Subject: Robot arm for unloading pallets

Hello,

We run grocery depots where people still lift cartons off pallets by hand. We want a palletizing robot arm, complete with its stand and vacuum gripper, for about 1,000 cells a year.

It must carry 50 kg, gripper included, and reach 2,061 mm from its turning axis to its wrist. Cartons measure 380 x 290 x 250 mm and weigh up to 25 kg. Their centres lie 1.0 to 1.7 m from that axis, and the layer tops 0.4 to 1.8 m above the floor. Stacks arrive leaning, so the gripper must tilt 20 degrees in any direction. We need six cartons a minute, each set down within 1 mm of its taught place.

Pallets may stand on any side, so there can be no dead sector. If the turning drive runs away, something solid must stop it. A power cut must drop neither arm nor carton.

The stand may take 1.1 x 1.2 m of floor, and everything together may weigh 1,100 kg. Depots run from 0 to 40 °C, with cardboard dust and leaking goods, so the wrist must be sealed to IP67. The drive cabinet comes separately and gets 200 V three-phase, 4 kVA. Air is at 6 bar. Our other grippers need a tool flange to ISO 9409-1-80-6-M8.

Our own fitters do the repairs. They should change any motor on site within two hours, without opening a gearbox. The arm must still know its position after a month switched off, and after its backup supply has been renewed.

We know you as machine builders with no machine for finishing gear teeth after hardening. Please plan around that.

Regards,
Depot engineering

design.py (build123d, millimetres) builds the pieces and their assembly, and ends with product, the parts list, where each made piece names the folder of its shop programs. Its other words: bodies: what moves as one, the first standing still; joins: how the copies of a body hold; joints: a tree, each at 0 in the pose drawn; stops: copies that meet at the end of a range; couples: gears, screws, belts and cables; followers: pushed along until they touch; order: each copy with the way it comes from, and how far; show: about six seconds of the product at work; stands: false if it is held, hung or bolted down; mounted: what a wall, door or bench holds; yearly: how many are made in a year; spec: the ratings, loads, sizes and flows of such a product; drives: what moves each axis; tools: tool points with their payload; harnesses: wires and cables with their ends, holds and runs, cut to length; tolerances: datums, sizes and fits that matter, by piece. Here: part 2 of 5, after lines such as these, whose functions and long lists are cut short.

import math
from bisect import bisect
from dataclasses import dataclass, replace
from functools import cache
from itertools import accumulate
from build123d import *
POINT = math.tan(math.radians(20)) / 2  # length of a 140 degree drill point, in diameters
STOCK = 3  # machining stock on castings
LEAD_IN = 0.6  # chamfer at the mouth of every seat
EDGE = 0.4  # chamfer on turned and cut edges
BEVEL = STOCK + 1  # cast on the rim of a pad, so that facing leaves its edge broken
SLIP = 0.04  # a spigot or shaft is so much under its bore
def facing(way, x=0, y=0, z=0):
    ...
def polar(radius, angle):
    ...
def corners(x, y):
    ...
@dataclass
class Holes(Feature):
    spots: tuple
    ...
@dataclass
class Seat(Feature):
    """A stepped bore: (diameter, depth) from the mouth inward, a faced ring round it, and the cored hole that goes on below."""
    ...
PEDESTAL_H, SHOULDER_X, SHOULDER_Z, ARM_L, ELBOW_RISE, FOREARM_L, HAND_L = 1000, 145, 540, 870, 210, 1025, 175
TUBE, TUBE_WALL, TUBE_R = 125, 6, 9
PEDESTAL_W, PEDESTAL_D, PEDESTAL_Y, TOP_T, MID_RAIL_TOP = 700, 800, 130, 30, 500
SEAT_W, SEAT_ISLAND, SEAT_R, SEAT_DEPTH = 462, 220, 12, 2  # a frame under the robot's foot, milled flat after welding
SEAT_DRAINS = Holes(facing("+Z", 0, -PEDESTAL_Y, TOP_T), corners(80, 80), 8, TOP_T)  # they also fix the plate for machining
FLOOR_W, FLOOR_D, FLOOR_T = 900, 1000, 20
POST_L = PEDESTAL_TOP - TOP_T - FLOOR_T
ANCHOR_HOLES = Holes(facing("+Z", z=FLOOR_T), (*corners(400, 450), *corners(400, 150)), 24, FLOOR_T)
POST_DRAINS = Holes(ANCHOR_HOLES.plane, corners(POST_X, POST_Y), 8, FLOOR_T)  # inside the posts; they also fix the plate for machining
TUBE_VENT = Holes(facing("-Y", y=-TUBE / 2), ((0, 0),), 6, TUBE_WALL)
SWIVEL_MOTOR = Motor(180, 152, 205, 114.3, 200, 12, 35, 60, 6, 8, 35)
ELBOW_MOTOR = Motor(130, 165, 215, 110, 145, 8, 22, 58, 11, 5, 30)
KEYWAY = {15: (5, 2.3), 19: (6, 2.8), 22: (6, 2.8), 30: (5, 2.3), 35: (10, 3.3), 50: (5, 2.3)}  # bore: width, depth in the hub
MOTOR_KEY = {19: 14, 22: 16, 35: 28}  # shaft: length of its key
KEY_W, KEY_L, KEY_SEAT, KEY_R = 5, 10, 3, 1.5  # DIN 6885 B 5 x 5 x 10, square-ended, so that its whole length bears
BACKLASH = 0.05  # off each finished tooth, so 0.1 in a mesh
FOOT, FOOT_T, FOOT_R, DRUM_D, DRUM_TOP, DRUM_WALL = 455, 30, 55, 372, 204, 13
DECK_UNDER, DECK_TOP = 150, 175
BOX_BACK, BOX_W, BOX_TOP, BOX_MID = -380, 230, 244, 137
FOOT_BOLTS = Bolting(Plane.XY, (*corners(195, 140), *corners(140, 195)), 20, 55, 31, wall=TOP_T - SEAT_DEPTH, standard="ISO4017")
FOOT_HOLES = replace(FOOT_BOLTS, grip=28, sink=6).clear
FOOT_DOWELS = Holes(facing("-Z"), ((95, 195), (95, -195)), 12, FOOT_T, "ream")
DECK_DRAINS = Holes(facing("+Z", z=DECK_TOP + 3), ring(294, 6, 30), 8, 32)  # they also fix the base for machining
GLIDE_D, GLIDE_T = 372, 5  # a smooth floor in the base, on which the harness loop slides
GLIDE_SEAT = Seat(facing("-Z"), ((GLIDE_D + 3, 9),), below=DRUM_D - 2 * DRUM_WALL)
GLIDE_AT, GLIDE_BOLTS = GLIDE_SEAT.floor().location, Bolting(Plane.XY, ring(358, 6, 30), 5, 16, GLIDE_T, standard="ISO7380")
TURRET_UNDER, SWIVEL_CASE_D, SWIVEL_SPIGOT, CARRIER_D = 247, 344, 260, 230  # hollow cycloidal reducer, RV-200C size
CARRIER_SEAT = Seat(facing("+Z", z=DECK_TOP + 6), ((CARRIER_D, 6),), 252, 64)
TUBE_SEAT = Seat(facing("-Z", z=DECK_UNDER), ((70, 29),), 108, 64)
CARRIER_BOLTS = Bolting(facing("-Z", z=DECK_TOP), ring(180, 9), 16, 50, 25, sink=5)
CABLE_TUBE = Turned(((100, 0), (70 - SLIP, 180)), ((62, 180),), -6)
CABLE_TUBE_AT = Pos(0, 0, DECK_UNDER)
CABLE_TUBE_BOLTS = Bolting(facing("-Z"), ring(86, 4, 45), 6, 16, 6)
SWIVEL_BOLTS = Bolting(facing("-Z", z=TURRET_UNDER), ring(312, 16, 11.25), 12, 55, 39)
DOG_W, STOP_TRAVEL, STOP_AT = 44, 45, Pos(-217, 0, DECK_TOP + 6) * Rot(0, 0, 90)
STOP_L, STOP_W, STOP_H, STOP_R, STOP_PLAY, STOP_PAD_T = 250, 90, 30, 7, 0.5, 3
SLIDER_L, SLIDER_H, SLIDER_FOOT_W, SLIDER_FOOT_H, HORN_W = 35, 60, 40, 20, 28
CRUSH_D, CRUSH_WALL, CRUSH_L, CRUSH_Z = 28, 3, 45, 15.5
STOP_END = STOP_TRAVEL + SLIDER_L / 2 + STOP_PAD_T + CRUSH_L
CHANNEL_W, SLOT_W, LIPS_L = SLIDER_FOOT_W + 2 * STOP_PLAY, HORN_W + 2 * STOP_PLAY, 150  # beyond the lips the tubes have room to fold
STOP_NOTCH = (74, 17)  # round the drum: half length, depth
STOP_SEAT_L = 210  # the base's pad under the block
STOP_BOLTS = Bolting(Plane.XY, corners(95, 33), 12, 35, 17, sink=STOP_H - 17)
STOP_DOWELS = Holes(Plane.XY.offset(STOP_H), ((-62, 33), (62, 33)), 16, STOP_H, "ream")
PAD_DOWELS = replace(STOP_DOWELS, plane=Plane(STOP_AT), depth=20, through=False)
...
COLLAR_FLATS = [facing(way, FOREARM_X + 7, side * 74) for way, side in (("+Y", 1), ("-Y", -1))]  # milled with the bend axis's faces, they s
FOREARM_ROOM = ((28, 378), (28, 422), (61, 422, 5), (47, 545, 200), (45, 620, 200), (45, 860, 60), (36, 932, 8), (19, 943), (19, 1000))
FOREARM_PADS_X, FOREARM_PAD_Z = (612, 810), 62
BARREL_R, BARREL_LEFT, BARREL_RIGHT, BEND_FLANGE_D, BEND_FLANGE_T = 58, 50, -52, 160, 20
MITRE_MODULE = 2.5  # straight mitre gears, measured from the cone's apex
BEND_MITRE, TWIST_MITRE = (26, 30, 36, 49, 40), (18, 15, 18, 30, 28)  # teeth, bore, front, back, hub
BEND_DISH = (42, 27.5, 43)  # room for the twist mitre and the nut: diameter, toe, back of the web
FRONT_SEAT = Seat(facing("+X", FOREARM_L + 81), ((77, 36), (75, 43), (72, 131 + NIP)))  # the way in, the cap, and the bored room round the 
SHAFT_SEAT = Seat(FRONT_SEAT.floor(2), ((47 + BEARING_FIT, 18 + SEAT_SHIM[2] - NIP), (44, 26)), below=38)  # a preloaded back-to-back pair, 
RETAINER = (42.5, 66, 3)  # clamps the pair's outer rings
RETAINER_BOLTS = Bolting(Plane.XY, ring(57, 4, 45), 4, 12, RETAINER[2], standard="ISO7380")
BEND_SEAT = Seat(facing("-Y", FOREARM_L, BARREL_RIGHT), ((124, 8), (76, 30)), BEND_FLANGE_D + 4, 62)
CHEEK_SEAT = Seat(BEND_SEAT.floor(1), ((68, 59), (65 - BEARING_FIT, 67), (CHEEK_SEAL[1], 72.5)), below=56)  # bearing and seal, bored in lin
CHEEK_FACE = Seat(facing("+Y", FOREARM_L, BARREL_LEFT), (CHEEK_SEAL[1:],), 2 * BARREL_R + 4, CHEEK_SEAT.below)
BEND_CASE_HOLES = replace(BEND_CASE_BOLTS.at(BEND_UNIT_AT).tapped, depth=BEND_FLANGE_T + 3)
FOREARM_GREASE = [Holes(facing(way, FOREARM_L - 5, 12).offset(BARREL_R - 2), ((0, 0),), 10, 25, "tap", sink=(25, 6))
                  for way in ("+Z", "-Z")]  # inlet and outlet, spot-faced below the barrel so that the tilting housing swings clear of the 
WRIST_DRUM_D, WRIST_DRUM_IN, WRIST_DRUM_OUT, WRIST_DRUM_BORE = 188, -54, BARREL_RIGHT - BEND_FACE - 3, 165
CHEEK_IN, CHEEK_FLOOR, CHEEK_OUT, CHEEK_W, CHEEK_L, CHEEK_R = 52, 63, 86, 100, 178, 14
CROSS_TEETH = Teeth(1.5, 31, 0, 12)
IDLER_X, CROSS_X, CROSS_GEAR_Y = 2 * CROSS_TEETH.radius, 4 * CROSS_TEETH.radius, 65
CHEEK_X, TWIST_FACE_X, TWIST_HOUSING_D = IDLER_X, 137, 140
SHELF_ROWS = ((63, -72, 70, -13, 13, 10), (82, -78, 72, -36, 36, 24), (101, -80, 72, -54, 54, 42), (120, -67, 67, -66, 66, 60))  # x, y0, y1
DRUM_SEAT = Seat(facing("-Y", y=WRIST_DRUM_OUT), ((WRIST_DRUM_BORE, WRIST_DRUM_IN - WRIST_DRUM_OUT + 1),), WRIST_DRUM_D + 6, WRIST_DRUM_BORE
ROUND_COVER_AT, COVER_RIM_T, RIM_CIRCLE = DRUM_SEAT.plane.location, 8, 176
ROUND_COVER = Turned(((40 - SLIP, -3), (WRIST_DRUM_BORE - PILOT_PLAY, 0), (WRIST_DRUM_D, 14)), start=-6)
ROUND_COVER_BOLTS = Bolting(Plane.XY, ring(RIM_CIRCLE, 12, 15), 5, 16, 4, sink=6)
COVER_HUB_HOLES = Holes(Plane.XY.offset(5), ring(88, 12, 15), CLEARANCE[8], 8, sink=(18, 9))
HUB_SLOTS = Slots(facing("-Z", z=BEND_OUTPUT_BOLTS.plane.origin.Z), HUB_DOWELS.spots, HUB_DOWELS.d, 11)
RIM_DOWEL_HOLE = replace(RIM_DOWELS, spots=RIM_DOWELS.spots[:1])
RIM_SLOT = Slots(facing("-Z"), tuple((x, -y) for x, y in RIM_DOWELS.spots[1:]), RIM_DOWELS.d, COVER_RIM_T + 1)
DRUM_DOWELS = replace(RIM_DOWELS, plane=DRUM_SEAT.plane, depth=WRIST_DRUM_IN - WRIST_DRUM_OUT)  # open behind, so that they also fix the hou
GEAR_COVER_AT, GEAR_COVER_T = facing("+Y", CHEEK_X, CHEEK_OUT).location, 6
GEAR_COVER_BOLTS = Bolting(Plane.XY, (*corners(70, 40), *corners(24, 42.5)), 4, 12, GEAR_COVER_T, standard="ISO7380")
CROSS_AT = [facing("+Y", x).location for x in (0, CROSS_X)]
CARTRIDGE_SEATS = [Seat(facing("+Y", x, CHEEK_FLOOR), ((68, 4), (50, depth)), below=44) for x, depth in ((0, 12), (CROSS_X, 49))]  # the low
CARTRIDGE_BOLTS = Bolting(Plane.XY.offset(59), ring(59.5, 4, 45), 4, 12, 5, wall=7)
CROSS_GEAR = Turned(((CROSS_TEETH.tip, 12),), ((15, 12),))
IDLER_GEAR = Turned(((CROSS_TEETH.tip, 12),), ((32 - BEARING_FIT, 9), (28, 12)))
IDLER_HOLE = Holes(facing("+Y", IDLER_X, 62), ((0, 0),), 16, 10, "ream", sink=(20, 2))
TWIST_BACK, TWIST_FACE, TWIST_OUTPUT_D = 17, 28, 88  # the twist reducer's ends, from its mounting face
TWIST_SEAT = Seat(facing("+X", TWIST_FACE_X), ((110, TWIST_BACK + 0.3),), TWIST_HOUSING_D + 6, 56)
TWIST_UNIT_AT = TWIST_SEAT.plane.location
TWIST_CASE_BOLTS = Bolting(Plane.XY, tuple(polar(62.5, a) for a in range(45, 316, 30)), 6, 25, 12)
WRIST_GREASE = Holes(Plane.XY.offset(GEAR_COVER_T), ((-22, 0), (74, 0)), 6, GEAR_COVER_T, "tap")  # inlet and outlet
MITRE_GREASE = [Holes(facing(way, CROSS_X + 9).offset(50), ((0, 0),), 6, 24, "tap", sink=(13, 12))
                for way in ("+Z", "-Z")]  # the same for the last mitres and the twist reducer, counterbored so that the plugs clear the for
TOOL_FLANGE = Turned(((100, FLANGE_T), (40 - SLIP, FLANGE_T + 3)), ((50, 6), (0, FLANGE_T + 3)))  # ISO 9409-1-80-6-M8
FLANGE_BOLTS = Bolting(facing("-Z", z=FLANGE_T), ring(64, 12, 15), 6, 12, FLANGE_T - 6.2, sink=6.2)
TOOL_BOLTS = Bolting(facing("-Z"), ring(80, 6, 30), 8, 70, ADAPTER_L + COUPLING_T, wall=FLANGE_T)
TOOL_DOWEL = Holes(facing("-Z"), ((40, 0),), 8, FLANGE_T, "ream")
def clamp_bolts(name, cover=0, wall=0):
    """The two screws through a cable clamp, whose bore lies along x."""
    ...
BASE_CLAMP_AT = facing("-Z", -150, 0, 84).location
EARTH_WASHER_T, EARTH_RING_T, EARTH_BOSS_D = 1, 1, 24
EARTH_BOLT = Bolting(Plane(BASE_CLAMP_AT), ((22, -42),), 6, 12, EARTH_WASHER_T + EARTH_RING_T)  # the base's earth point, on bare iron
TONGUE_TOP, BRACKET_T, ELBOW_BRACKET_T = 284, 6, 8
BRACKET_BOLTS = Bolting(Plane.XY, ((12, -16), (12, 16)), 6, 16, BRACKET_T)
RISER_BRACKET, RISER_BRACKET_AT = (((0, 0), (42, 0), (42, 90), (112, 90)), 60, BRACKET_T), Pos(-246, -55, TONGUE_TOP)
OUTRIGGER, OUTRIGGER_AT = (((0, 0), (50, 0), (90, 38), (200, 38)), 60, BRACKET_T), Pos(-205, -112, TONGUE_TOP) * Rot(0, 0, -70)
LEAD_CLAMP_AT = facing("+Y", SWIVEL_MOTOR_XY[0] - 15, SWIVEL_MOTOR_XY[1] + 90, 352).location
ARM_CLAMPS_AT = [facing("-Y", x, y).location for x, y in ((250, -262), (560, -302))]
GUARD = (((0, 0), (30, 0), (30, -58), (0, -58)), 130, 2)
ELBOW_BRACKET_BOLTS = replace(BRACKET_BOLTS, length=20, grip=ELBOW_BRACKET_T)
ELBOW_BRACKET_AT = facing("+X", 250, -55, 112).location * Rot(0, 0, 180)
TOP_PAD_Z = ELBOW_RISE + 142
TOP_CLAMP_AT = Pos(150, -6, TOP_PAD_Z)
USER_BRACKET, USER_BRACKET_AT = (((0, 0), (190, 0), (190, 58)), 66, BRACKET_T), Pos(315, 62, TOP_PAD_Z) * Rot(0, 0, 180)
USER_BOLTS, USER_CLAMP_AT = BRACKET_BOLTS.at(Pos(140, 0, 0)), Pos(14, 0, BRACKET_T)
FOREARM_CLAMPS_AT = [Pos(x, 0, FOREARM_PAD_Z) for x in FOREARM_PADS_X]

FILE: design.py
# ================================================================ sketches and features that the pieces share
def outline(points, plane=Plane.XY, radius=0):
    """A face through corners (x, y) or (x, y, radius)."""
    run = []
    for before, here, after in zip([points[-1], *points], points, [*points[1:], points[0]]):
        corner, r = Vector(*here[:2]), here[2] if len(here) > 2 else radius
        if not r:
            run.append([corner])
            continue
        a, b = ((Vector(*p[:2]) - corner).normalized() for p in (before, after))
        half = math.acos(a.dot(b)) / 2
        run.append([corner + a * (r / math.tan(half)), corner + (a + b).normalized() * (r / math.sin(half) - r), corner + b * (r / math.tan(half))])
    edges = []
    for here, after in zip(run, run[1:] + run[:1]):
        edges += [Edge.make_three_point_arc(*here)] if len(here) > 1 else []
        edges.append(Edge.make_line(here[-1], after[0]))
    face = Face(Wire(edges))
    return plane * (face if face.normal_at().Z > 0 else -face)


def oblong(x0, x1, y0, y1, radius=0, plane=Plane.XY):
    return outline(((x0, y0), (x1, y0), (x1, y1), (x0, y1)), plane, radius)


def disc(d, plane=Plane.XY, x=0, y=0):
    return plane * Pos(x, y) * Face(Wire.make_circle(d / 2))


def spin(points, plane=Plane.XY, mode=Mode.ADD):
    """Revolves (radius, z) corners about the plane's normal."""
    return revolve(outline(points, Plane(plane.origin, plane.x_dir, -plane.y_dir)), Axis(plane.origin, plane.z_dir), mode=mode)


def rod(d, start, end, plane=Plane.XY, mode=Mode.ADD):
    return extrude(disc(d, plane.offset(start)), end - start, mode=mode)


def stairs(steps, start, side, edge):
    """The (radius, z) line of a stepped outside (side 1) or bore (side -1), every proud corner chamfered."""
    line, z0 = [], start
    for k, (d, z1) in enumerate(steps):
        for z, other, way in ((z0, k - 1, 1), (z1, k + 1, -1)):
            proud = d > 10 and edge and (not 0 <= other < len(steps) or side * (d - steps[other][0]) > 0)
            line += [(d / 2 - side * edge, z), (d / 2, z + way * edge)][::way] if proud else [(d / 2, z)]
        z0 = z1
    return line


def turn(shape, edge=EDGE):
    inside = stairs(shape.inside or ((0, shape.end),), shape.start, -1, edge)
    spin(stairs(shape.outside, shape.start, 1, edge) + inside[::-1])


def drill(*patterns):
    cuts = []
    for holes in patterns:
        r, core = holes.d / 2, holes.core / 2
        line = [(0, holes.sink[1]), (holes.sink[0] / 2, holes.sink[1]), (holes.sink[0] / 2, 0), (r, 0)] if holes.sink else [(0, 0), (r, 0)]
        line.append((r, -holes.depth))
        if not holes.through and core < r:
            line += [(core, -holes.depth), (core, -holes.drilled)]
        line.append((0, -holes.drilled - (0 if holes.through else POINT * holes.core)))
        cutter = spin(line, mode=Mode.PRIVATE)
        cuts += [place * cutter for place in holes.places]
    add(cuts, mode=Mode.SUBTRACT)


def slot(slots):
    with BuildSketch(*slots.places, mode=Mode.PRIVATE) as sketch:
        SlotCenterToCenter(slots.travel, slots.d + SLIP)
    extrude(sketch.sketch, -slots.depth, mode=Mode.SUBTRACT)


def bore(*seats):
    for seat in seats:
        line, top = [(0, STOCK + 6), (seat.faced / 2, STOCK + 6), (seat.faced / 2, 0)] if seat.faced else [(0, 0)], 0
        for d, depth in seat.steps:
            line += [(d / 2 + LEAD_IN, -top), (d / 2, -top - LEAD_IN), (d / 2, -depth)]
            top = depth
        spin([*line, (0, -top)], seat.plane, Mode.SUBTRACT)


def cored(seat, out=STOCK + 4, on=0):
    """The sand that leaves a seat its stock; out and on: how far it runs past the mouth and the last step."""
    line, top = [(0, out)], out
    for k, (d, depth) in enumerate(seat.steps):
        if d < 46 and not seat.below:
            break
        floor = STOCK - depth
        line += [(d / 2 - STOCK, top), (d / 2 - STOCK, floor)]
        top = floor
    if seat.below:
        line += [(seat.below / 2, top)] * (abs(seat.below / 2 - line[-1][0]) > 0.01)
        top = -seat.steps[-1][1] - on
        line.append((seat.below / 2, top))
    spin([*line, (0, top)], seat.plane)


def skim(face, height=STOCK + 1):
    """Takes the stock off a pad."""
    extrude(face, height, mode=Mode.SUBTRACT)


def blend(builder, radius):
    """Fillets the seam that the last feature made."""
    fillet(builder.edges(Select.NEW), radius)


def keyway(d, start, end):
    width, depth = KEYWAY[d]
    extrude(oblong(0, d / 2 + depth, -width / 2, width / 2, plane=Plane.XY.offset(start)), end - start, mode=Mode.SUBTRACT)


def key_shape(d, z, width, length):
    with BuildSketch(facing("+X", d / 2 - KEY_SEAT, 0, z), mode=Mode.PRIVATE) as sketch:
        SlotOverall(length, width, rotation=90)
    return sketch.sketch


def keyseats(d, spots):
    for z in spots:
        extrude(outline(corners(KEY_W / 2, KEY_L / 2 + KEY_R), facing("+X", d / 2 - KEY_SEAT, 0, z), KEY_R), KEY_W, mode=Mode.SUBTRACT)


def gland(inner_d, way="+Z", z=0):
    """The groove for a 2 mm O-ring in a unit's mounting face; it squeezes the ring by a fifth."""
    r = inner_d / 2
    spin(((r, 0), (r + 2.7, 0), (r + 2.7, -1.6), (r, -1.6)), facing(way, z=z), Mode.SUBTRACT)


def flank(teeth):
    """(radius, angle from the middle of the gap) up one hobbed flank: the trochoid of the hob's tip, then the involute."""
    m, r, pressure = teeth.module, teeth.radius, math.radians(20)
    tip, half = 0.25 * m, math.pi * m / 4 + BACKLASH / 2
    cuts = [(half - m * math.tan(pressure) - tip / math.cos(pressure) + tip * math.cos(a), m + tip * math.sin(a), a) for a in map(math.radians, (90, 60, 42, 30, 23))]
    line = [(math.hypot(v / math.tan(a), r - v), math.atan2(v / math.tan(a), r - v) + (u - v / math.tan(a)) / r) for u, v, a in cuts]
    low, involute = max(line[-1][0] + 0.25 * m, r * math.cos(pressure) + 0.1 * m), lambda a: math.tan(a) - a
    for k in range(6):
        radius = low + (r + m - low) * k / 5
        line.append((radius, half / r + involute(math.acos(r * math.cos(pressure) / radius)) - involute(pressure)))
    return [(radius, math.degrees(angle)) for radius, angle in line]


def hob(teeth):
    side, step, edges = flank(teeth), 360 / teeth.count, []
    for k in range(teeth.count):
        up, down = [polar(r, k * step + a) for r, a in side], [polar(r, (k + 1) * step - a) for r, a in side[::-1]]
        edges += [Edge.make_spline([Vector(p) for p in up]), Edge.make_line(up[-1], down[0]), Edge.make_spline([Vector(p) for p in down]),
                  Edge.make_line(down[-1], polar(side[0][0], (k + 1) * step + side[0][1]))]
    rim = Face(Wire(edges), [Wire.make_circle(teeth.core / 2 - 1)])
    extrude(Pos(0, 0, teeth.start) * rim, teeth.end - teeth.start, dir=(0, 0, 1))


def in_mesh(angle, count, toward, other):
    """How a gear of so many other teeth stands, when it lies toward that side of one that stands at angle."""
    return toward + 180 - (180 - (toward - angle) * count) / other


def mitre_gap(count, stock=0):
    """One flank of a mitre gear's tooth gap, root to tip, at the heel: (across, height over the pitch cone), on the back cone's involute."""
    m, back, pressure = MITRE_MODULE, MITRE_MODULE * count / math.sqrt(2), math.radians(20)
    line = []
    for height in (-0.7 * m, 0.2 * m, 1.15 * m):
        roll = math.acos(back * math.cos(pressure) / (back + height))
        angle = (math.pi * m / 4 + BACKLASH / 2 - stock) / back + math.tan(roll) - roll - math.tan(pressure) + pressure
        line.append(((back + height) * math.sin(angle), (back + height) * math.cos(angle) - back))
    return [(line[0][0], -1.25 * m), *line]


def on_cone(count, across, height, share):
    """A point of the heel's tooth form, slid toward the apex to that share of the cone distance."""
    pitch = MITRE_MODULE * count / 2
    return Vector(pitch + height / math.sqrt(2), across, pitch - height / math.sqrt(2)) * share


def fold(line, width, thick):
    """A strip bent along the line of its underside, with inner radii of one and a half thicknesses."""
    points = [Vector(*p) for p in line]
    ups = [Vector(-(b - a).Y, (b - a).X).normalized() for a, b in zip(points, points[1:])]
    under, over = [], []
    for p, a, b in zip(points, [ups[0], *ups], [*ups, ups[-1]]):
        q, turning = p + (a + b) * (thick / (1 + a.dot(b))), a.cross(b).Z
        under.append((p.X, p.Y, 0 if abs(turning) < 1e-6 else thick * (2.5 if turning > 0 else 1.5)))
        over.append((q.X, q.Y, 0 if abs(turning) < 1e-6 else thick * (1.5 if turning > 0 else 2.5)))
    extrude(outline(under + over[::-1], Plane.XZ), width / 2, both=True)


def section(x, y0, y1, half_width, fullness):
    """The lower arm's outline at x: a full oval that leans in 2 degrees from the parting."""
    y, half, edges = (y0 + y1) / 2, (y1 - y0) / 2, []
    lean, turns = half_width * math.tan(math.radians(2)), [k * math.pi / 400 for k in range(401)]
    rise = [abs(math.sin(t)) ** (2 / fullness) if 0 < k < 400 else 0 for k, t in enumerate(turns)]
    for high in (half_width, -half_width):
        fine = [Vector(x, y + (half - lean * r) * math.copysign(abs(math.cos(t)) ** (2 / fullness), math.cos(t)), high * r) for t, r in zip(turns, rise)]
        run = [0, *accumulate((b - a).length for a, b in zip(fine, fine[1:]))]
        spots = [(bisect(run, s := run[-1] * k / 16) - 1, s) for k in range(1, 16)]
        points = [fine[0], *(fine[i] + (fine[i + 1] - fine[i]) * ((s - run[i]) / (run[i + 1] - run[i])) for i, s in spots), fine[-1]]
        ways = [Vector(0, -lean, way * high).normalized() * (run[-1] / 16) for way in (1, -1)]
        edges.append(Edge.make_spline(points, ways, parameters=list(range(17)), scale=False))
    return Face(Wire(edges))


def flow(rows, way="+Z"):
    """Lofts rounded oblongs (level, x0, x1, y0, y1, corner) along that axis."""
    loft([oblong(*row[1:], plane=facing(way).offset(row[0])) for row in rows])


# ================================================================ pedestal
def square_tube(length):
    with BuildPart() as tube:
        with BuildSketch():
            RectangleRounded(TUBE, TUBE, TUBE_R)
            RectangleRounded(TUBE - 2 * TUBE_WALL, TUBE - 2 * TUBE_WALL, TUBE_R - TUBE_WALL, mode=Mode.SUBTRACT)
        extrude(amount=length / 2, both=True)
        drill(TUBE_VENT)
    return tube.part


def make_post():
    return square_tube(POST_L)


def make_cross_rail():
    return square_tube(PEDESTAL_W - 2 * TUBE)


def make_side_rail():
    return square_tube(PEDESTAL_D - 2 * TUBE)


def make_floor_plate():
    with BuildPart() as plate:
        with BuildSketch():
            RectangleRounded(FLOOR_W, FLOOR_D, FLOOR_T)
        extrude(amount=FLOOR_T)
        chamfer(plate.edges().filter_by(Plane.XY), EDGE)
        drill(ANCHOR_HOLES, POST_DRAINS)
    return plate.part


TOP_PLATE_HOLES = [holes.at(Pos(0, -PEDESTAL_Y, TOP_T - SEAT_DEPTH) * Rot(0, 0, -90)) for holes in (FOOT_BOLTS.tapped, Holes(Plane.XY, FOOT_DOWELS.spots, 12, 15, "ream", False))]


def make_top_plate():
    with BuildPart() as plate:
        with BuildSketch():
            RectangleRounded(PEDESTAL_W, PEDESTAL_D, TUBE_R)
        extrude(amount=TOP_T)
        with BuildSketch(SEAT_DRAINS.plane):
            RectangleRounded(SEAT_W, SEAT_W, SEAT_R)
            Rectangle(SEAT_ISLAND, SEAT_ISLAND, mode=Mode.SUBTRACT)
        extrude(amount=-SEAT_DEPTH, mode=Mode.SUBTRACT)
        levels = plate.edges().group_by(Axis.Z)
        chamfer(levels[0] + levels[-1], EDGE)
        drill(SEAT_DRAINS, *TOP_PLATE_HOLES)
    return plate.part


def make_corner_guard():
    with BuildPart() as guard:
        extrude(oblong(-52, 7, -52, 7, 14, Plane.XY.offset(-16)), 22)
        fillet(guard.edges().group_by(Axis.Z)[-1], 4)
        extrude(oblong(-70, 0, -70, 0, TUBE_R), -20, mode=Mode.SUBTRACT)
        extrude(oblong(-70, -20, -70, -20, 4), 10, mode=Mode.SUBTRACT)
    return guard.part


# ================================================================ base
def stop_seat(plane, over=0):
    """The pad under the swivel stop, which keeps clear of the drum."""
    (notch, depth), x, y = STOP_NOTCH, STOP_SEAT_L / 2 + over, STOP_W / 2 + over
    side = ((notch - depth, depth - y), (notch + 8, -y), (x, -y), (x, y))
    return outline([*side, *((-a, b) for a, b in side[::-1])], plane, 4)


@cache
def base_skin():
    with BuildPart() as skin:
        parting = Plane.XY.offset(FOOT_T)
        spin(((0, FOOT_T), (DRUM_D / 2 + 9, FOOT_T), (DRUM_D / 2 + 9, FOOT_T + 1), (DRUM_D / 2 + 1, FOOT_T + 2, 6), (DRUM_D / 2 - 3, DRUM_TOP, 4), (DRUM_D / 2 - 14, DRUM_TOP, 3),
              (DRUM_D / 2 - 16, DECK_TOP + 3, 4), (124, DECK_TOP + 3), (122, DECK_TOP + 6 + STOCK), (0, DECK_TOP + 6 + STOCK)))
        with BuildPart() as box:
            extrude(oblong(BOX_BACK - STOCK, -268, -BOX_W / 2, BOX_W / 2, 0, parting), BOX_TOP - FOOT_T)
            extrude(oblong(-300, -120, -BOX_W / 2, BOX_W / 2, 0, parting), DECK_TOP - FOOT_T)
            extrude(oblong(-420, -100, -BOX_W / 2 + 0.5, BOX_W / 2 - 0.5, 0, parting), BOX_TOP, taper=1, mode=Mode.INTERSECT)
            extrude(outline(((-268, DECK_TOP), (-250, BOX_TOP + 1), (-282, BOX_TOP + 1)), Plane.XZ), BOX_W, both=True, mode=Mode.SUBTRACT)
            fillet([e for e in box.edges() if e.center().Z > DECK_TOP - 1 and BOX_BACK < e.center().X < -121], 8)
            chamfer(box.faces().sort_by(Axis.X)[0].edges().sort_by(Axis.Z)[1:], BEVEL)
        blend(skin, 8)
        extrude(oblong(BOX_BACK + 12, -288, -BOX_W / 2 - 3, BOX_W / 2 + 3, 3, parting), BOX_TOP - FOOT_T - 14, taper=1)  # a raised panel on each side of the box
        for angle in (78, -78, 118, -118):  # upright ribs; the side pair ends in a lug beside the reducer
            top = DRUM_TOP + 34 if abs(angle) < 90 else DRUM_TOP - 8
            extrude(oblong(DRUM_D / 2 - 14, DRUM_D / 2 + 11, -20, 20, 8, parting.rotated((0, 0, angle))), top - FOOT_T, taper=1)
        extrude(outline(corners(FOOT / 2, FOOT / 2), facing("-Z", z=FOOT_T), FOOT_R), FOOT_T + STOCK, taper=2)
        chamfer(skin.edges().group_by(Axis.Z)[0], BEVEL)
        extrude(outline(((-122, -STOCK), (122, -STOCK), (112, 7), (-112, 7)), facing("+X", 120)), 120, mode=Mode.SUBTRACT)  # relief between the front feet
        extrude(stop_seat(Plane(STOP_AT).offset(-10)), 10 + STOCK, taper=2)
    return skin.part


@cache
def base_room():
    with BuildPart() as room:
        r = DRUM_D / 2 - DRUM_WALL
        spin(((0, -20), (r, -20), (r - 2, DECK_UNDER - STOCK, 10), (32, DECK_UNDER - STOCK), (32, DRUM_TOP), (0, DRUM_TOP)))
        extrude(oblong(-98, 98, FOOT_T + 12, DECK_UNDER - 8, 14, facing("+X", -300)), 190)
        extrude(oblong(-98, 98, FOOT_T + 12, DECK_TOP - 13, 14, facing("+X", -300)), 108)
        extrude(oblong(-98, 98, FOOT_T + 12, BOX_TOP - 13, 14, facing("+X", BOX_BACK + 20)), 66)
        extrude(oblong(-90, 90, BOX_MID - 85, BOX_MID + 85, 12, facing("+X", BOX_BACK - 20)), 45)
        extrude(oblong(-14, 14, -32, 32, 8, Plane(BASE_CLAMP_AT).offset(STOCK)), -80, mode=Mode.SUBTRACT)  # boss for the harness clamp
        extrude(disc(EARTH_BOSS_D, EARTH_BOLT.plane.offset(STOCK), *EARTH_BOLT.spots[0]), -80, mode=Mode.SUBTRACT)
        for side in (-1, 1):  # bosses under the stop's screws and dowels
            extrude(oblong(*sorted((side * 46, side * 110)), 16, STOP_W / 2 + 4, 6, Plane(STOP_AT)), -35, mode=Mode.SUBTRACT)
    return room.part


def make_base():
    with BuildPart() as base:
        add(base_skin())
        add(base_room(), mode=Mode.SUBTRACT)
        skim(outline(corners(FOOT, FOOT), facing("-Z")))
        skim(outline(corners(BOX_W, BOX_W), Plane(PANEL_AT)))
        skim(outline(corners(15, 33), Plane(BASE_CLAMP_AT)))
        skim(disc(EARTH_BOSS_D + 2, EARTH_BOLT.plane, *EARTH_BOLT.spots[0]))
        skim(stop_seat(Plane(STOP_AT), 1))
        bore(CARRIER_SEAT, TUBE_SEAT, GLIDE_SEAT)
        drill(FOOT_HOLES, FOOT_DOWELS, DECK_DRAINS, CARRIER_BOLTS.clear, CABLE_TUBE_BOLTS.at(CABLE_TUBE_AT).tapped, PANEL_BOLTS.at(PANEL_AT).tapped,
              clamp_bolts("Trunk clamp").at(BASE_CLAMP_AT).tapped, EARTH_BOLT.tapped, STOP_BOLTS.at(STOP_AT).tapped, PAD_DOWELS, GLIDE_BOLTS.at(GLIDE_AT).tapped)
    return base.part


def make_glide_plate():
    with BuildPart() as plate:
        with BuildSketch():
            Circle(GLIDE_D / 2)
        extrude(amount=GLIDE_T)
        drill(GLIDE_BOLTS.clear)
    return plate.part


CHANNEL_H, BAY_L = SLIDER_FOOT_H + STOP_PLAY, STOP_END - LIPS_L / 2
STOP_POCKETS = {  # from below: centre, half length, half width, depth
    "channel for the slider's foot": ((0, 0, 0), STOP_END, CHANNEL_W / 2, CHANNEL_H),
    "slot for its horn": ((0, 0, CHANNEL_H), LIPS_L / 2 + 2 * STOP_R, SLOT_W / 2, STOP_H - CHANNEL_H),
    **{f"{name} tube's bay": ((side * (STOP_END - BAY_L / 2), 0, CHANNEL_H), BAY_L / 2, CHANNEL_W / 2, STOP_H - CHANNEL_H) for name, side in (("left", 1), ("right", -1))}}
STOP_SIDE = ((STOP_NOTCH[0], STOP_NOTCH[1] - STOP_W / 2), (STOP_NOTCH[0], -STOP_W / 2), (STOP_L / 2, -STOP_W / 2), (STOP_L / 2, STOP_W / 2))
STOP_OUTLINE = [*((-x, y) for x, y in STOP_SIDE[::-1]), *STOP_SIDE]


def make_stop_block():
    with BuildPart() as block:
        extrude(outline(STOP_OUTLINE, radius=STOP_R), STOP_H)
        for (x, y, z), half_x, half_y, depth in STOP_POCKETS.values():
            extrude(outline(corners(half_x, half_y), facing("+Z", x, y, z), STOP_R), depth, mode=Mode.SUBTRACT)
        drill(STOP_BOLTS.clear, STOP_DOWELS)
    return block.part


def make_stop_slider():
    with BuildPart() as slider:
        with BuildSketch():
            Rectangle(SLIDER_L, SLIDER_FOOT_W)
        extrude(amount=SLIDER_FOOT_H)
        with BuildSketch():
            Rectangle(SLIDER_L, HORN_W)
        extrude(amount=SLIDER_H)
    return slider.part


def make_crush_tube():
    with BuildPart() as tube:
        with BuildSketch():
            Circle(CRUSH_D / 2)
            Circle(CRUSH_D / 2 - CRUSH_WALL, mode=Mode.SUBTRACT)
        extrude(amount=CRUSH_L)
    return tube.part


def make_cable_tube():
    with BuildPart() as tube:
        turn(CABLE_TUBE, 1)
        drill(CABLE_TUBE_BOLTS.clear)
    return tube.part


PANEL_TAPPED = [*(SOCKET_BOLTS.at(place).tapped for place in SOCKET_PLACES), SPACER_HOLES, BATTERY_BOLTS.at(BATTERY_AT).tapped, EARTH_BAR_BOLTS.at(EARTH_BAR_AT).tapped]
PANEL_PORTS = [Holes(Plane.XY.offset(PANEL_T), (spot,), d, PANEL_T) for spot, d in ((USER_SPOT, PORT_HOLE), (AIR_SPOT, PORT_HOLE), (BUS_SPOT, BUS_HOLE))]


def make_connector_plate():
    with BuildPart() as plate:
        with BuildSketch():
            RectangleRounded(PANEL_W, PANEL_H, PANEL_R)
            with Locations(*SOCKET_SPOTS):
                RectangleRounded(*SOCKET_CUT, 2, mode=Mode.SUBTRACT)
        extrude(amount=PANEL_T)
        drill(PANEL_BOLTS.clear, *PANEL_PORTS, *PANEL_TAPPED)
    return plate.part


def make_battery_board():
    with BuildPart() as board:
        with BuildSketch():
            Rectangle(BOARD_W, BOARD_H)
            with Locations(*BOARD_BOLTS.spots):
                Circle(BOARD_HOLE / 2, mode=Mode.SUBTRACT)
        extrude(amount=BOARD_T)
    return board.part


# ================================================================ turret
@cache
def turret_skin():
    under, motor, axis = Plane.XY.offset(TURRET_UNDER + 1), SWIVEL_MOTOR_SEAT.plane, facing("+Y", SHOULDER_X, 0, SHOULDER_Z)
    with BuildPart() as skin:
        spin(((0, TURRET_UNDER - STOCK), (172, TURRET_UNDER - STOCK), (174, TURRET_UNDER + 1), (DISC_D / 2, TURRET_UNDER + 1), (DISC_D / 2 - 1, DISC_RIM, 8), (178, DISC_RIM + 6, 20),
              (146, DISC_TOP, 20), (0, DISC_TOP)))
        flow(NECK_ROWS)  # the neck under the drum, scooped out on the motor's side
        blend(skin, 20)
        extrude(outline(((-6, DISC_TOP, 12), (176, DISC_TOP, 14), (262, 470), (16, 470)), facing("-Y", y=-76)), -200, mode=Mode.SUBTRACT)
        extrude(oblong(-80, 30, DISC_TOP, 470, plane=facing("-Y", y=-54)), -200, mode=Mode.SUBTRACT)
        spin(((0, DISC_TOP - 5), (58, DISC_TOP - 5), (55, DISC_TOP + 12, 3), (0, DISC_TOP + 12)))
        spin(((0, SHOULDER_FACE_Y - STOCK), (SHOULDER_D / 2 - BEVEL, SHOULDER_FACE_Y - STOCK), (SHOULDER_D / 2, SHOULDER_FACE_Y - STOCK + BEVEL), (SHOULDER_D / 2, -50, 14),
              (132, SHOULDER_MOTOR_Y - 5, 14), (0, SHOULDER_MOTOR_Y - 5)), axis)
        with BuildPart() as flange:
            extrude(outline(corners(93, 93), SHOULDER_MOTOR_SEAT.plane.offset(STOCK), 20), -12)
            chamfer(flange.edges().group_by(Axis.Y)[-1], BEVEL)
        blend(skin, 3)
        with BuildPart() as block:  # the swivel motor's block, with its pockets
            extrude(oblong(-90, 88, -32, 90, 14, motor.offset(-30)), -150)
            for x0, x1 in ((-78, -22), (-8, 76)):
                extrude(oblong(x0, x1, DISC_TOP + 4, SWIVEL_MOTOR_Z - 40, 10, facing("-Y", motor.origin.X, motor.origin.Y + 48)), -50, mode=Mode.SUBTRACT)
            for side in (-1, 1):
                extrude(oblong(-18, 34, DISC_TOP + 4, SWIVEL_MOTOR_Z - 40, 10, facing("+X", motor.origin.X + side * 48, motor.origin.Y)), side * 50, mode=Mode.SUBTRACT)
            rod(92, -150, -20, motor)
            extrude(outline(corners(95, 95), motor.offset(STOCK), 16), -STOCK - 32)
            chamfer(block.edges().group_by(Axis.Z)[-1], BEVEL)
        for side in (-1, 1):
            for x in (-FORK_PAD_X, FORK_PAD_X):
                with BuildPart() as pad:
                    extrude(oblong(x - 20, x + 20, *sorted((side * 85, side * (FORK_PAD_Y + STOCK))), 0, under), 68, taper=1)
                    fillet(pad.edges().group_by(Axis.Z)[-1].filter_by(Axis.Y), 7)
                    chamfer(pad.faces().sort_by(Axis.Y)[::-side][0].edges().sort_by(Axis.Z)[1:], BEVEL)
                    extrude(pad.faces().sort_by(Axis.Z)[0], STOCK + 1, taper=2)  # faced with the reducer's seat, to locate the later set-ups
        extrude(outline(TONGUE, under, 24), TONGUE_TOP - TURRET_UNDER - 1, taper=2)
        extrude(oblong(14, 52, -13, 15, plane=TONGUE_EDGE), -6)
        with BuildPart() as dog:  # stop dog
            extrude(outline(((130, 250, 6), (201, 250, 6), (203, 214, 6), (226, 214, 6), (230, 290, 20), (196, 316, 30), (130, 316, 6)), facing("-Y", y=DOG_W / 2)), DOG_W)
            fillet([edge for side in dog.faces().filter_by(Axis.Y) for edge in side.edges()], 4)
        rear, front = (Plane(place) for place in BUFFER_PLACES)
        loft([oblong(-110, -35, -186, -130, 12, under.offset(20)), outline(corners(23, 22), Plane(rear.origin, (1, 0, -rear.z_dir.X / rear.z_dir.Z), rear.z_dir), 10)])
        extrude(outline(corners(21, 24), front, 8), -26)
        extrude(outline(((110, 249), (168, 249), (180, 262), (160, 292), (110, 292)), facing("-Y", y=LUG_Y + 30)), 52)
        half, y0, y1, height = MARK_BLOCK
        extrude(oblong(-half, half, y0, y1, 6, facing("+Z", SHOULDER_X, 0, SHOULDER_Z + height)), -48)
        blend(skin, 5)
    return skin.part


@cache
def turret_room():
    with BuildPart() as room:
        cored(SWIVEL_SEAT, on=9)
        rod(CENTRE_ROOM_D, 0, 30, CENTRE_SEAT.plane)
        cored(CENTRE_SEAT, on=4)
        rod(NEEDLE_BEARING[1] + 3, 0, 31, PINION_SEAT.plane)
        cored(PINION_SEAT)
        cored(SWIVEL_MOTOR_SEAT, on=84)
        cored(SHOULDER_SEAT, on=17)
        cored(SHOULDER_MOTOR_SEAT, on=13)
    return room.part


TURRET_BRACKET_HOLES = [BRACKET_BOLTS.at(place).tapped for place in (RISER_BRACKET_AT, OUTRIGGER_AT)]
TONGUE_HOLES = [Holes(holes.plane, holes.spots, holes.core, TONGUE_TOP - TURRET_UNDER) for holes in TURRET_BRACKET_HOLES]  # drilled right through to fix the turret for machining


def make_turret():
    with BuildPart() as turret:
        add(turret_skin())
        add(turret_room(), mode=Mode.SUBTRACT)
        for seat in (SWIVEL_MOTOR_SEAT, SHOULDER_MOTOR_SEAT):
            skim(outline(corners(96, 96), seat.plane))
        for pads in FORK_HOLES:
            skim(outline(corners(140, 40), pads.plane))
        skim(outline(corners(140, DISC_D), SWIVEL_SEAT.plane))
        bore(SWIVEL_SEAT, CENTRE_SEAT, PINION_SEAT, SWIVEL_MOTOR_SEAT, SHOULDER_SEAT, SHOULDER_THROAT, SHOULDER_MOTOR_SEAT)
        drill(SWIVEL_BOLTS.tapped, SWIVEL_MOTOR.bolts.at(SWIVEL_MOTOR_AT).tapped, SHOULDER_MOTOR_HOLES, SHOULDER_UNIT.case_bolts.at(SHOULDER_CASE_AT).tapped,
              SWIVEL_GREASE, SHOULDER_GREASE, *FORK_HOLES, *TURRET_BRACKET_HOLES, *(BUFFER_HOLE.at(place) for place in BUFFER_PLACES),
              clamp_bolts("Lead clamp").at(LEAD_CLAMP_AT).tapped, *(bolts.tapped for bolts in TURRET_SPARES), SWIVEL_OUTLET)
        drill(*TONGUE_HOLES, DRUM_HOLES, OUTLET_PASSAGE)
    return turret.part

# ================================================================ lower arm
@cache
def arm_skin():
    with BuildPart() as skin:
        loft([section(*row) for row in ARM_ROWS])
        spin(((0, HUB_Y), (SHOULDER_D / 2, HUB_Y), (SHOULDER_D / 2, HUB_OUT + 12, 22), (118, HUB_OUT, 30), (0, HUB_OUT)), facing("+Y"))
        blend(skin, 30)
        spin(((0, HEAD_Y), (HEAD_D / 2, HEAD_Y), (HEAD_D / 2, HEAD_OUT + 14, 14), (76, HEAD_OUT, 20), (0, HEAD_OUT)), facing("+Y", ARM_L))
        blend(skin, 30)
        for way in (1, -1):  # stop lugs by the shoulder, and mounting lugs by the elbow
            extrude(oblong(LUG_X - 24, LUG_X + 24, -238, -134, 10), way * LUG_Z, taper=2)
            blend(skin, 8)
            extrude(outline([(x, way * z) for x, z in ARM_RIB], facing("-Y", y=LUG_Y)), 14)
            extrude(oblong(668, 716, -290, -200, 10), way * 114, taper=2)
            blend(skin, 8)
        for place in ARM_CLAMPS_AT:
            extrude(outline(corners(18, 28), Plane(place).offset(STOCK), 6), -20)
            blend(skin, 5)
        rod(2 * STOP_PIN_D, -14, 0, STOP_PIN_SEAT.plane)
        for place in ARM_SPARES.places:  # zero-mark bosses
            rod(36, -22, 0, Plane(place))
            blend(skin, 5)
    return skin.part


@cache
def arm_room():
    def inner(x):
        k = bisect([row[0] for row in ARM_ROWS], x)
        a, b = ARM_ROWS[k - 1], ARM_ROWS[k]
        _, y0, y1, half, _ = (u + (v - u) * (x - a[0]) / (b[0] - a[0]) for u, v in zip(a, b))
        return section(x, y0 + ARM_WALL, y1 - ARM_WALL, half - ARM_WALL, 4.5)

    with BuildPart() as room:
        loft([inner(ARM_ROOM[0] + (ARM_ROOM[1] - ARM_ROOM[0]) * k / 6) for k in range(7)])
        for x in CORE_HOLES_X:
            rod(CORE_HOLE_D, -222, -90, facing("+Y", x).rotated((0, 40, 0)))
        spin(((0, HUB_Y + 5), (151, HUB_Y + 5), (150, -177, 12), (108, -177), (108, -179), (0, -179)), facing("+Y"))  # the cup over the reducer
        cored(HEAD_SEAT)
        rod(2 * STOP_PIN_D, -STOP_PIN_IN - 6, 0, STOP_PIN_SEAT.plane, Mode.SUBTRACT)  # boss round the stop pin
    return room.part


ARM_CLAMP_BOLTS = [clamp_bolts("Arm clamp", GUARD[2]).at(place) for place in ARM_CLAMPS_AT]


def make_lower_arm():
    with BuildPart() as arm:
        add(arm_skin())
        add(arm_room(), mode=Mode.SUBTRACT)
        for place in ARM_CLAMPS_AT:
            skim(outline(corners(20, 30), Plane(place)))
        bore(HUB_SEAT, HEAD_SEAT, STOP_PIN_SEAT)
        drill(SHOULDER_UNIT.output_bolts.at(SHOULDER_OUTPUT_AT).clear, ELBOW_UNIT.output_bolts.at(ELBOW_OUTPUT_AT).clear, *ARM_GREASE, *ARM_DRAINS,
              ARM_SPARES.tapped, *(bolts.tapped for bolts in ARM_CLAMP_BOLTS))
    return arm.part


# ================================================================ elbow housing
def case_section(x, back, front, share, radius):
    return outline([(a + (c - a) * share, b + (d - b) * share) for (a, b), (c, d) in zip(back, front)], facing("+X", x, 0, ELBOW_RISE), radius)


@cache
def elbow_skin():
    with BuildPart() as skin:
        loft([case_section(x, CASE_OUTLINE, CASE_FRONT, share, radius) for x, share, radius in ((CASE_X - STOCK, 0, CASE_R), (142, 0.01, 22), (179, 0.1, 28), (216, 0.38, 36), (256, 1, 44))])
        spin(((0, 190), (NOSE_D / 2 + 3, 190), (NOSE_D / 2, NOSE_X + STOCK), (0, NOSE_X + STOCK)), facing("+X", z=ELBOW_RISE))
        blend(skin, 20)
        with BuildPart() as web:  # the web down to the hub, with its window
            flow(WEB_ROWS)
            spin(((0, ELBOW_RIM_Y), (HEAD_D / 2, ELBOW_RIM_Y), (HEAD_D / 2, ELBOW_MOTOR_Y - 22, 14), (92, ELBOW_MOTOR_Y - 8, 10), (0, ELBOW_MOTOR_Y - 8)), facing("+Y"))
            blend(web, 12)
            spin(((0, ELBOW_RIM_Y - 1), (RELIEF_R, ELBOW_RIM_Y - 1), (RELIEF_R, RELIEF_Y, 6), (HEAD_D / 2, RELIEF_Y, 2), (HEAD_D / 2 - 0.5, ELBOW_FACE_Y - STOCK), (0, ELBOW_FACE_Y - STOCK)),
                 facing("+Y"), Mode.SUBTRACT)  # the reducer's flange goes on from here
            with BuildPart() as gusset:
                extrude(outline(GUSSET, facing("-Y", y=GUSSET_Y[1])), GUSSET_Y[1] - GUSSET_Y[0])
                fillet(gusset.edges().group_by(Axis.Y)[-1], 6)
            flow(GUSSET_HEAD)
            extrude(oblong(-HEAD_D, HEAD_D, -HEAD_D, -56, plane=facing("-Y", y=ELBOW_FACE_Y - STOCK)), 40, mode=Mode.SUBTRACT)
            extrude(outline(WEB_WINDOW, facing("-Y", y=-134)), -250, mode=Mode.SUBTRACT)
        extrude(outline(corners(66, 66), ELBOW_MOTOR_SEAT.plane.offset(STOCK), 14), -14)
        clear = OVERRUN + math.degrees(math.asin(STOP_SLEEVE_D / 2 / ELBOW_STOP_R))
        first, last = ELBOW_RANGE[1] - 90 + clear, ELBOW_RANGE[0] + 270 - clear
        middle = (first + last) / 2
        extrude(outline((polar(RELIEF_R + 1, first), (*polar(166, first), 5), (*polar(178, middle), 60), (*polar(166, last), 5), polar(RELIEF_R + 1, last), (*polar(RELIEF_R + 12, middle), 60)),
                        facing("-Y", y=ELBOW_RIM_Y)), -44)  # the rib whose ends meet the elbow's stop pin
        extrude(oblong(124, 176, -38, 98, 8, Plane.XY.offset(TOP_PAD_Z)), -24)
        blend(skin, 3)
        extrude(oblong(-2, 26, -27, 27, 6, Plane(ELBOW_BRACKET_AT)), -56, taper=-2)
        rod(EYE_BOSS_D, -32, STOCK, EYE_HOLE.plane)
        blend(skin, 3)
        rod(28, -22, 0, OIL_FILLER.plane)
        blend(skin, 3)
        extrude(oblong(-14, 14, -18, 11, 6, HUB_SPARE.plane), -23)
        extrude(oblong(268, 304, -10, 10, 4, facing("+Y", 0, NOSE_D / 2 + 4, ELBOW_RISE)), -10)  # zero-mark pad of the roll axis
    return skin.part


@cache
def elbow_room():
    with BuildPart() as room:
        small = [(y * 0.7, z * 0.7) for y, z in CASE_FRONT]
        loft([case_section(x, CASE_ROOM, small, share, radius) for x, share, radius in ((CASE_X - 10, 0, 36), (182, 0.03, 38), (214, 0.35, 34), (244, 1, 24))], ruled=True)
        spin(((0, 150), (56, 150), (73, 190), (73, NOSE_X - BULKHEAD_T - STOCK), (0, NOSE_X - BULKHEAD_T - STOCK)), facing("+X", z=ELBOW_RISE))
        for half in (ROLL_BOSS_AT, ROLL_BOSS_AT.reverse()):
            for shape in (disc(ROLL_BOSS_D, half), outline(corners(NOSE_D, SPOKE_W / 2), half), outline(corners(SPOKE_W / 2, NOSE_D), half)):
                extrude(shape, ROLL_BOSS_L / 2, taper=2, mode=Mode.SUBTRACT)
        cored(ROLL_SEAT, on=4)
        cored(NOSE_SEAT, on=4)
        cored(ELBOW_SEAT, on=1)
        cored(ELBOW_MOTOR_SEAT, on=17)
    return room.part


def make_elbow_housing():
    with BuildPart() as housing:
        add(elbow_skin())
        add(elbow_room(), mode=Mode.SUBTRACT)
        skim(outline([(y * 1.02, -z * 1.02) for y, z in CASE_OUTLINE], facing("-X", CASE_X, 0, ELBOW_RISE)), 10)
        skim(outline(corners(75, 75), ELBOW_MOTOR_SEAT.plane, 40), 10)
        skim(disc(EYE_BOSS_D + 2, EYE_HOLE.plane))
        bore(NOSE_SEAT, ROLL_SEAT, ROLL_SEAT_MOUTH, ELBOW_SEAT, ELBOW_THROAT, ELBOW_MOTOR_SEAT)
        drill(ELBOW_UNIT.case_bolts.at(ELBOW_CASE_AT).tapped, ELBOW_DOWEL_HOLES, ELBOW_MOTOR.bolts.at(ELBOW_MOTOR_AT).tapped, ELBOW_GREASE, PLATE_BOLTS.at(PLATE_AT).tapped, CASE_DOWELS,
              ROLL_CASE_BOLTS.at(NOSE_SEAT.plane.location).clear, clamp_bolts("Arm clamp").at(TOP_CLAMP_AT).tapped,
              USER_BOLTS.at(USER_BRACKET_AT).tapped, ELBOW_BRACKET_BOLTS.at(ELBOW_BRACKET_AT).tapped, EYE_HOLE, OIL_FILLER, HUB_SPARE.tapped)
    return housing.part


def make_motor_plate():
    with BuildPart() as plate:
        extrude(outline(CASE_OUTLINE, radius=CASE_R), PLATE_T)
        bore(*PLATE_BORES, PLATE_BEARING)
        drill(PLATE_BOLTS.clear, PLATE_DOWEL_HOLE, PLATE_OIL, *WRIST_MOTOR_HOLES)
        slot(PLATE_SLOT)
    return plate.part


# ================================================================ forearm and wrist
def wrist_barrel(plane, over=0, stock=0, mode=Mode.ADD):
    """The forearm's head about the bend axis; over: the room that the fork leaves round it."""
    r, flange = BARREL_R + over, BEND_FLANGE_D / 2 + over
    spin(((0, BARREL_RIGHT - stock), (flange, BARREL_RIGHT - stock), (flange, BARREL_RIGHT + BEND_FLANGE_T + over, 3), (r, BARREL_RIGHT + BEND_FLANGE_T + over, 8 - over),
          (r, BARREL_LEFT + stock), (0, BARREL_LEFT + stock)), plane, mode)


def forearm_flats(inside=0):
    for side in (-1, 1):
        edge = [(x, side * (y - inside), *r) for x, y, *r in FOREARM_FLAT]
        extrude(outline([*edge, (edge[-1][0], edge[0][1])]), FOREARM_COLLAR_R, both=True, taper=-2, mode=Mode.SUBTRACT)


@cache
def forearm_skin():
    with BuildPart() as skin:
        with BuildSketch(Plane.XZ):
            with BuildLine():
                line = [(x, r) for r, x in FOREARM_SKIN]
                Spline(line[:4], tangents=((1, -0.18), (1, 0)))
                Line(line[3], line[4])
                Spline(line[4:], tangents=((1, 0), (1, 0)))
                Polyline(line[-1], (line[-1][0], 0), (FOREARM_X - STOCK, 0), (FOREARM_X - STOCK, FOREARM_COLLAR_R), (line[0][0] - 2, FOREARM_COLLAR_R), line[0])
            make_face()
        revolve(axis=Axis.X)
        wrist_barrel(facing("+Y", FOREARM_L), stock=STOCK)
        blend(skin, 5)
        for x in FOREARM_PADS_X:
            extrude(oblong(x - 12, x + 12, -25, 25, 8, Plane.XY.offset(40)), FOREARM_PAD_Z - 40, taper=5)
            blend(skin, 5)
        extrude(disc(26, facing("-Z", sum(FOREARM_PADS_X) / 2, 0, -44)), 16, taper=8)
        blend(skin, 5)
        for port in FOREARM_GREASE:
            extrude(disc(24, port.plane.offset(-7).rotated((0, 0, 90))), 7 + port.sink[1], taper=5)
            blend(skin, 3)
        forearm_flats()
        for flat in COLLAR_FLATS:
            skim(outline(corners(20, 40), flat.offset(STOCK)))
    return skin.part


ROOT_SEAT = Seat(facing("-X", FOREARM_X), ((70, 5), (62, 15)), 164, 56)  # the reducer's pilot, and the lip seal that keeps the forearm dry
FOREARM_PAD_HOLES = [clamp_bolts("Hose clamp").at(place).tapped for place in FOREARM_CLAMPS_AT]


@cache
def forearm_room():
    with BuildPart() as room:
        spin(((0, FOREARM_ROOM[0][1]), *FOREARM_ROOM, (0, FOREARM_ROOM[-1][1])), facing("+X"))
        forearm_flats(FOREARM_WALL)
        cored(ROOT_SEAT)
        cored(FRONT_SEAT, out=0)
        cored(BEND_SEAT)
        cored(CHEEK_SEAT, on=7)
    return room.part


def make_forearm():
    with BuildPart() as forearm:
        add(forearm_skin())
        add(forearm_room(), mode=Mode.SUBTRACT)
        for flat in COLLAR_FLATS:
            skim(outline(corners(20, 40), flat))
        bore(ROOT_SEAT, FRONT_SEAT, SHAFT_SEAT, BEND_SEAT, CHEEK_SEAT, CHEEK_FACE)
        drill(ROLL_OUTPUT_BOLTS.at(ROLL_UNIT_AT).tapped, BEND_CASE_HOLES, RETAINER_BOLTS.at(SHAFT_SEAT.plane.location).tapped, *FOREARM_GREASE, *FOREARM_PAD_HOLES)
    return forearm.part


def make_bearing_retainer():
    with BuildPart() as retainer:
        with BuildSketch():
            Circle(RETAINER[1] / 2)
            Circle(RETAINER[0] / 2, mode=Mode.SUBTRACT)
        extrude(amount=RETAINER[2])
        drill(RETAINER_BOLTS.clear)
    return retainer.part


@cache
def tilting_skin():
    with BuildPart() as skin:
        flow(SHELF_ROWS, "+X")
        spin(((0, 112), (TWIST_HOUSING_D / 2 - 10, 112), (TWIST_HOUSING_D / 2, 119, 4), (TWIST_HOUSING_D / 2, TWIST_FACE_X + STOCK), (0, TWIST_FACE_X + STOCK)), facing("+X"))
        blend(skin, 8)
        spin(((0, WRIST_DRUM_IN), (WRIST_DRUM_D / 2, WRIST_DRUM_IN, 5), (WRIST_DRUM_D / 2, WRIST_DRUM_OUT - STOCK), (0, WRIST_DRUM_OUT - STOCK)), facing("+Y"))
        blend(skin, 5)
        with BuildPart() as cheek:
            extrude(outline(corners(CHEEK_L / 2, CHEEK_W / 2), facing("+Y", CHEEK_X, CHEEK_IN), CHEEK_R), CHEEK_OUT + STOCK - CHEEK_IN)
            fillet(cheek.edges().group_by(Axis.Y)[0], 5)
        blend(skin, 3)
    return skin.part


@cache
def tilting_room():
    with BuildPart() as room:
        wrist_barrel(facing("+Y"), over=2, stock=2)
        cored(DRUM_SEAT)
        cored(TWIST_SEAT, on=TWIST_FACE_X - TWIST_BACK - CROSS_X)
        for x in (0, CROSS_X):
            rod(44, 6, CHEEK_OUT, facing("+Y", x))
        with BuildSketch(facing("+Y", IDLER_X, CHEEK_FLOOR)):
            SlotCenterToCenter(CROSS_X, 70)
        extrude(amount=CHEEK_OUT - CHEEK_FLOOR + 8)
    return room.part


CARTRIDGE_TAPPED = [CARTRIDGE_BOLTS.at(CROSS_AT[0]).tapped, replace(CARTRIDGE_BOLTS, wall=0).at(CROSS_AT[1]).tapped]


def make_tilting_housing():
    with BuildPart() as housing:
        add(tilting_skin())
        add(tilting_room(), mode=Mode.SUBTRACT)
        skim(outline(corners(CHEEK_L, CHEEK_W), Plane(GEAR_COVER_AT)))
        bore(DRUM_SEAT, TWIST_SEAT, *CARTRIDGE_SEATS)
        drill(ROUND_COVER_BOLTS.at(ROUND_COVER_AT).tapped, DRUM_DOWELS, GEAR_COVER_BOLTS.at(GEAR_COVER_AT).tapped, TWIST_CASE_BOLTS.at(TWIST_UNIT_AT).tapped,
              IDLER_HOLE, *CARTRIDGE_TAPPED, *MITRE_GREASE)
    return housing.part


ROUND_COVER_CROWN = ((WRIST_DRUM_D / 2, EDGE), (WRIST_DRUM_D / 2, COVER_RIM_T, 2), (80, COVER_RIM_T, 3), (72, ROUND_COVER.end, 8), (0, ROUND_COVER.end))


def make_round_cover():
    with BuildPart() as cover:
        spin([(0, ROUND_COVER.start), *stairs(ROUND_COVER.outside, ROUND_COVER.start, 1, EDGE)[:7], *ROUND_COVER_CROWN])
        drill(ROUND_COVER_BOLTS.clear, COVER_HUB_HOLES, RIM_DOWEL_HOLE)
        slot(HUB_SLOTS)
        slot(RIM_SLOT)
    return cover.part


def make_gear_cover():
    with BuildPart() as cover:
        with BuildSketch():
            RectangleRounded(CHEEK_L, CHEEK_W, CHEEK_R)
        extrude(amount=GEAR_COVER_T)
        drill(GEAR_COVER_BOLTS.clear, WRIST_GREASE)
    return cover.part


def make_tool_flange():
    with BuildPart() as flange:
        turn(TOOL_FLANGE)
        drill(FLANGE_BOLTS.clear, TOOL_BOLTS.tapped, TOOL_DOWEL)
    return flange.part


# ================================================================ gears and shafts
def keyway_relief(blank):
    """The groove (diameter, from, to) in which the keyway of a blind bore runs out."""
    d = blank.inside[0][0]
    end = blank.start + MOTOR_KEY[d] + 2
    return d + 2 * KEYWAY[d][1] + 2, end, end + 6


def spur_gear(blank, teeth, keyed=True, seats=()):
    with BuildPart() as gear:
        turn(replace(blank, outside=[(teeth.core if d == teeth.tip else d, z) for d, z in blank.outside]))
        if keyed and blank.inside[1:]:
            rod(*keyway_relief(blank), mode=Mode.SUBTRACT)
            keyway(blank.inside[0][0], blank.start, keyway_relief(blank)[1])
        elif keyed:
            keyway(blank.inside[0][0], blank.start, blank.end)
        keyseats(50, seats)
        hob(teeth)
    return gear.part


def make_swivel_pinion():
    return spur_gear(SWIVEL_PINION, SWIVEL_PINION_TEETH)


def make_shoulder_pinion():
    return spur_gear(SHOULDER_PINION, SHOULDER_PINION_TEETH)


def make_elbow_pinion():
    return spur_gear(ELBOW_PINION, ELBOW_PINION_TEETH)


def make_roll_pinion():
    return spur_gear(ROLL_PINION, ROLL_PINION_TEETH)


def make_wrist_pinion():
    return spur_gear(WRIST_PINION, WRIST_PINION_TEETH)


def make_roll_wheel():
    return spur_gear(ROLL_WHEEL, ROLL_TEETH, keyed=False, seats=(ROLL_KEY,))


def make_bend_wheel():
    return spur_gear(BEND_WHEEL, WRIST_TEETH)


def make_twist_wheel():
    return spur_gear(TWIST_WHEEL, WRIST_TEETH)


def make_cross_gear():
    return spur_gear(CROSS_GEAR, CROSS_TEETH)


def make_idler_gear():
    return spur_gear(IDLER_GEAR, CROSS_TEETH, keyed=False)


def mitre_blank(count, hole, front, back, hub, dish=()):
    """(radius, z) from the bore's front round the face cone and back cone to the bore's back."""
    heel_tip, heel_root = (on_cone(count, 0, height * MITRE_MODULE, 1) for height in (1, -2))
    d, toe, web = dish or (0, front, heel_root.Z)
    recess, rim = ([(d / 2, front), (d / 2, toe)], [(heel_root.X, web - EDGE), (heel_root.X - EDGE, web)]) if dish else ([], [])
    return [(hole / 2, front + EDGE), (hole / 2 + EDGE, front), *recess, (heel_tip.X * toe / heel_tip.Z, toe), (heel_tip.X, heel_tip.Z), (heel_root.X, heel_root.Z), *rim,
            (hub / 2, web), (hub / 2, back - EDGE), (hub / 2 - EDGE, back), (hole / 2 + EDGE, back), (hole / 2, back - EDGE)]


def mitre_gear(count, hole, front, back, hub, dish=()):
    def gap(share):
        left, right = ([on_cone(count, side * across, height, share) for across, height in mitre_gap(count)] for side in (1, -1))
        lines = [Edge.make_line(*ends) for ends in (left[:2], (left[3], right[3]), right[:2], (right[0], left[0]))]
        return Face(Wire([*lines, Edge.make_three_point_arc(*left[1:]), Edge.make_three_point_arc(*right[1:])]))

    with BuildPart() as gear:
        spin(mitre_blank(count, hole, front, back, hub, dish))
        cutter = loft([gap(0.6), gap(1.1)], ruled=True, mode=Mode.PRIVATE)
        with PolarLocations(0, count):
            add(cutter, mode=Mode.SUBTRACT)
        keyway(hole, front, back)
    return gear.part


def make_bend_mitre():
    return mitre_gear(*BEND_MITRE, BEND_DISH)
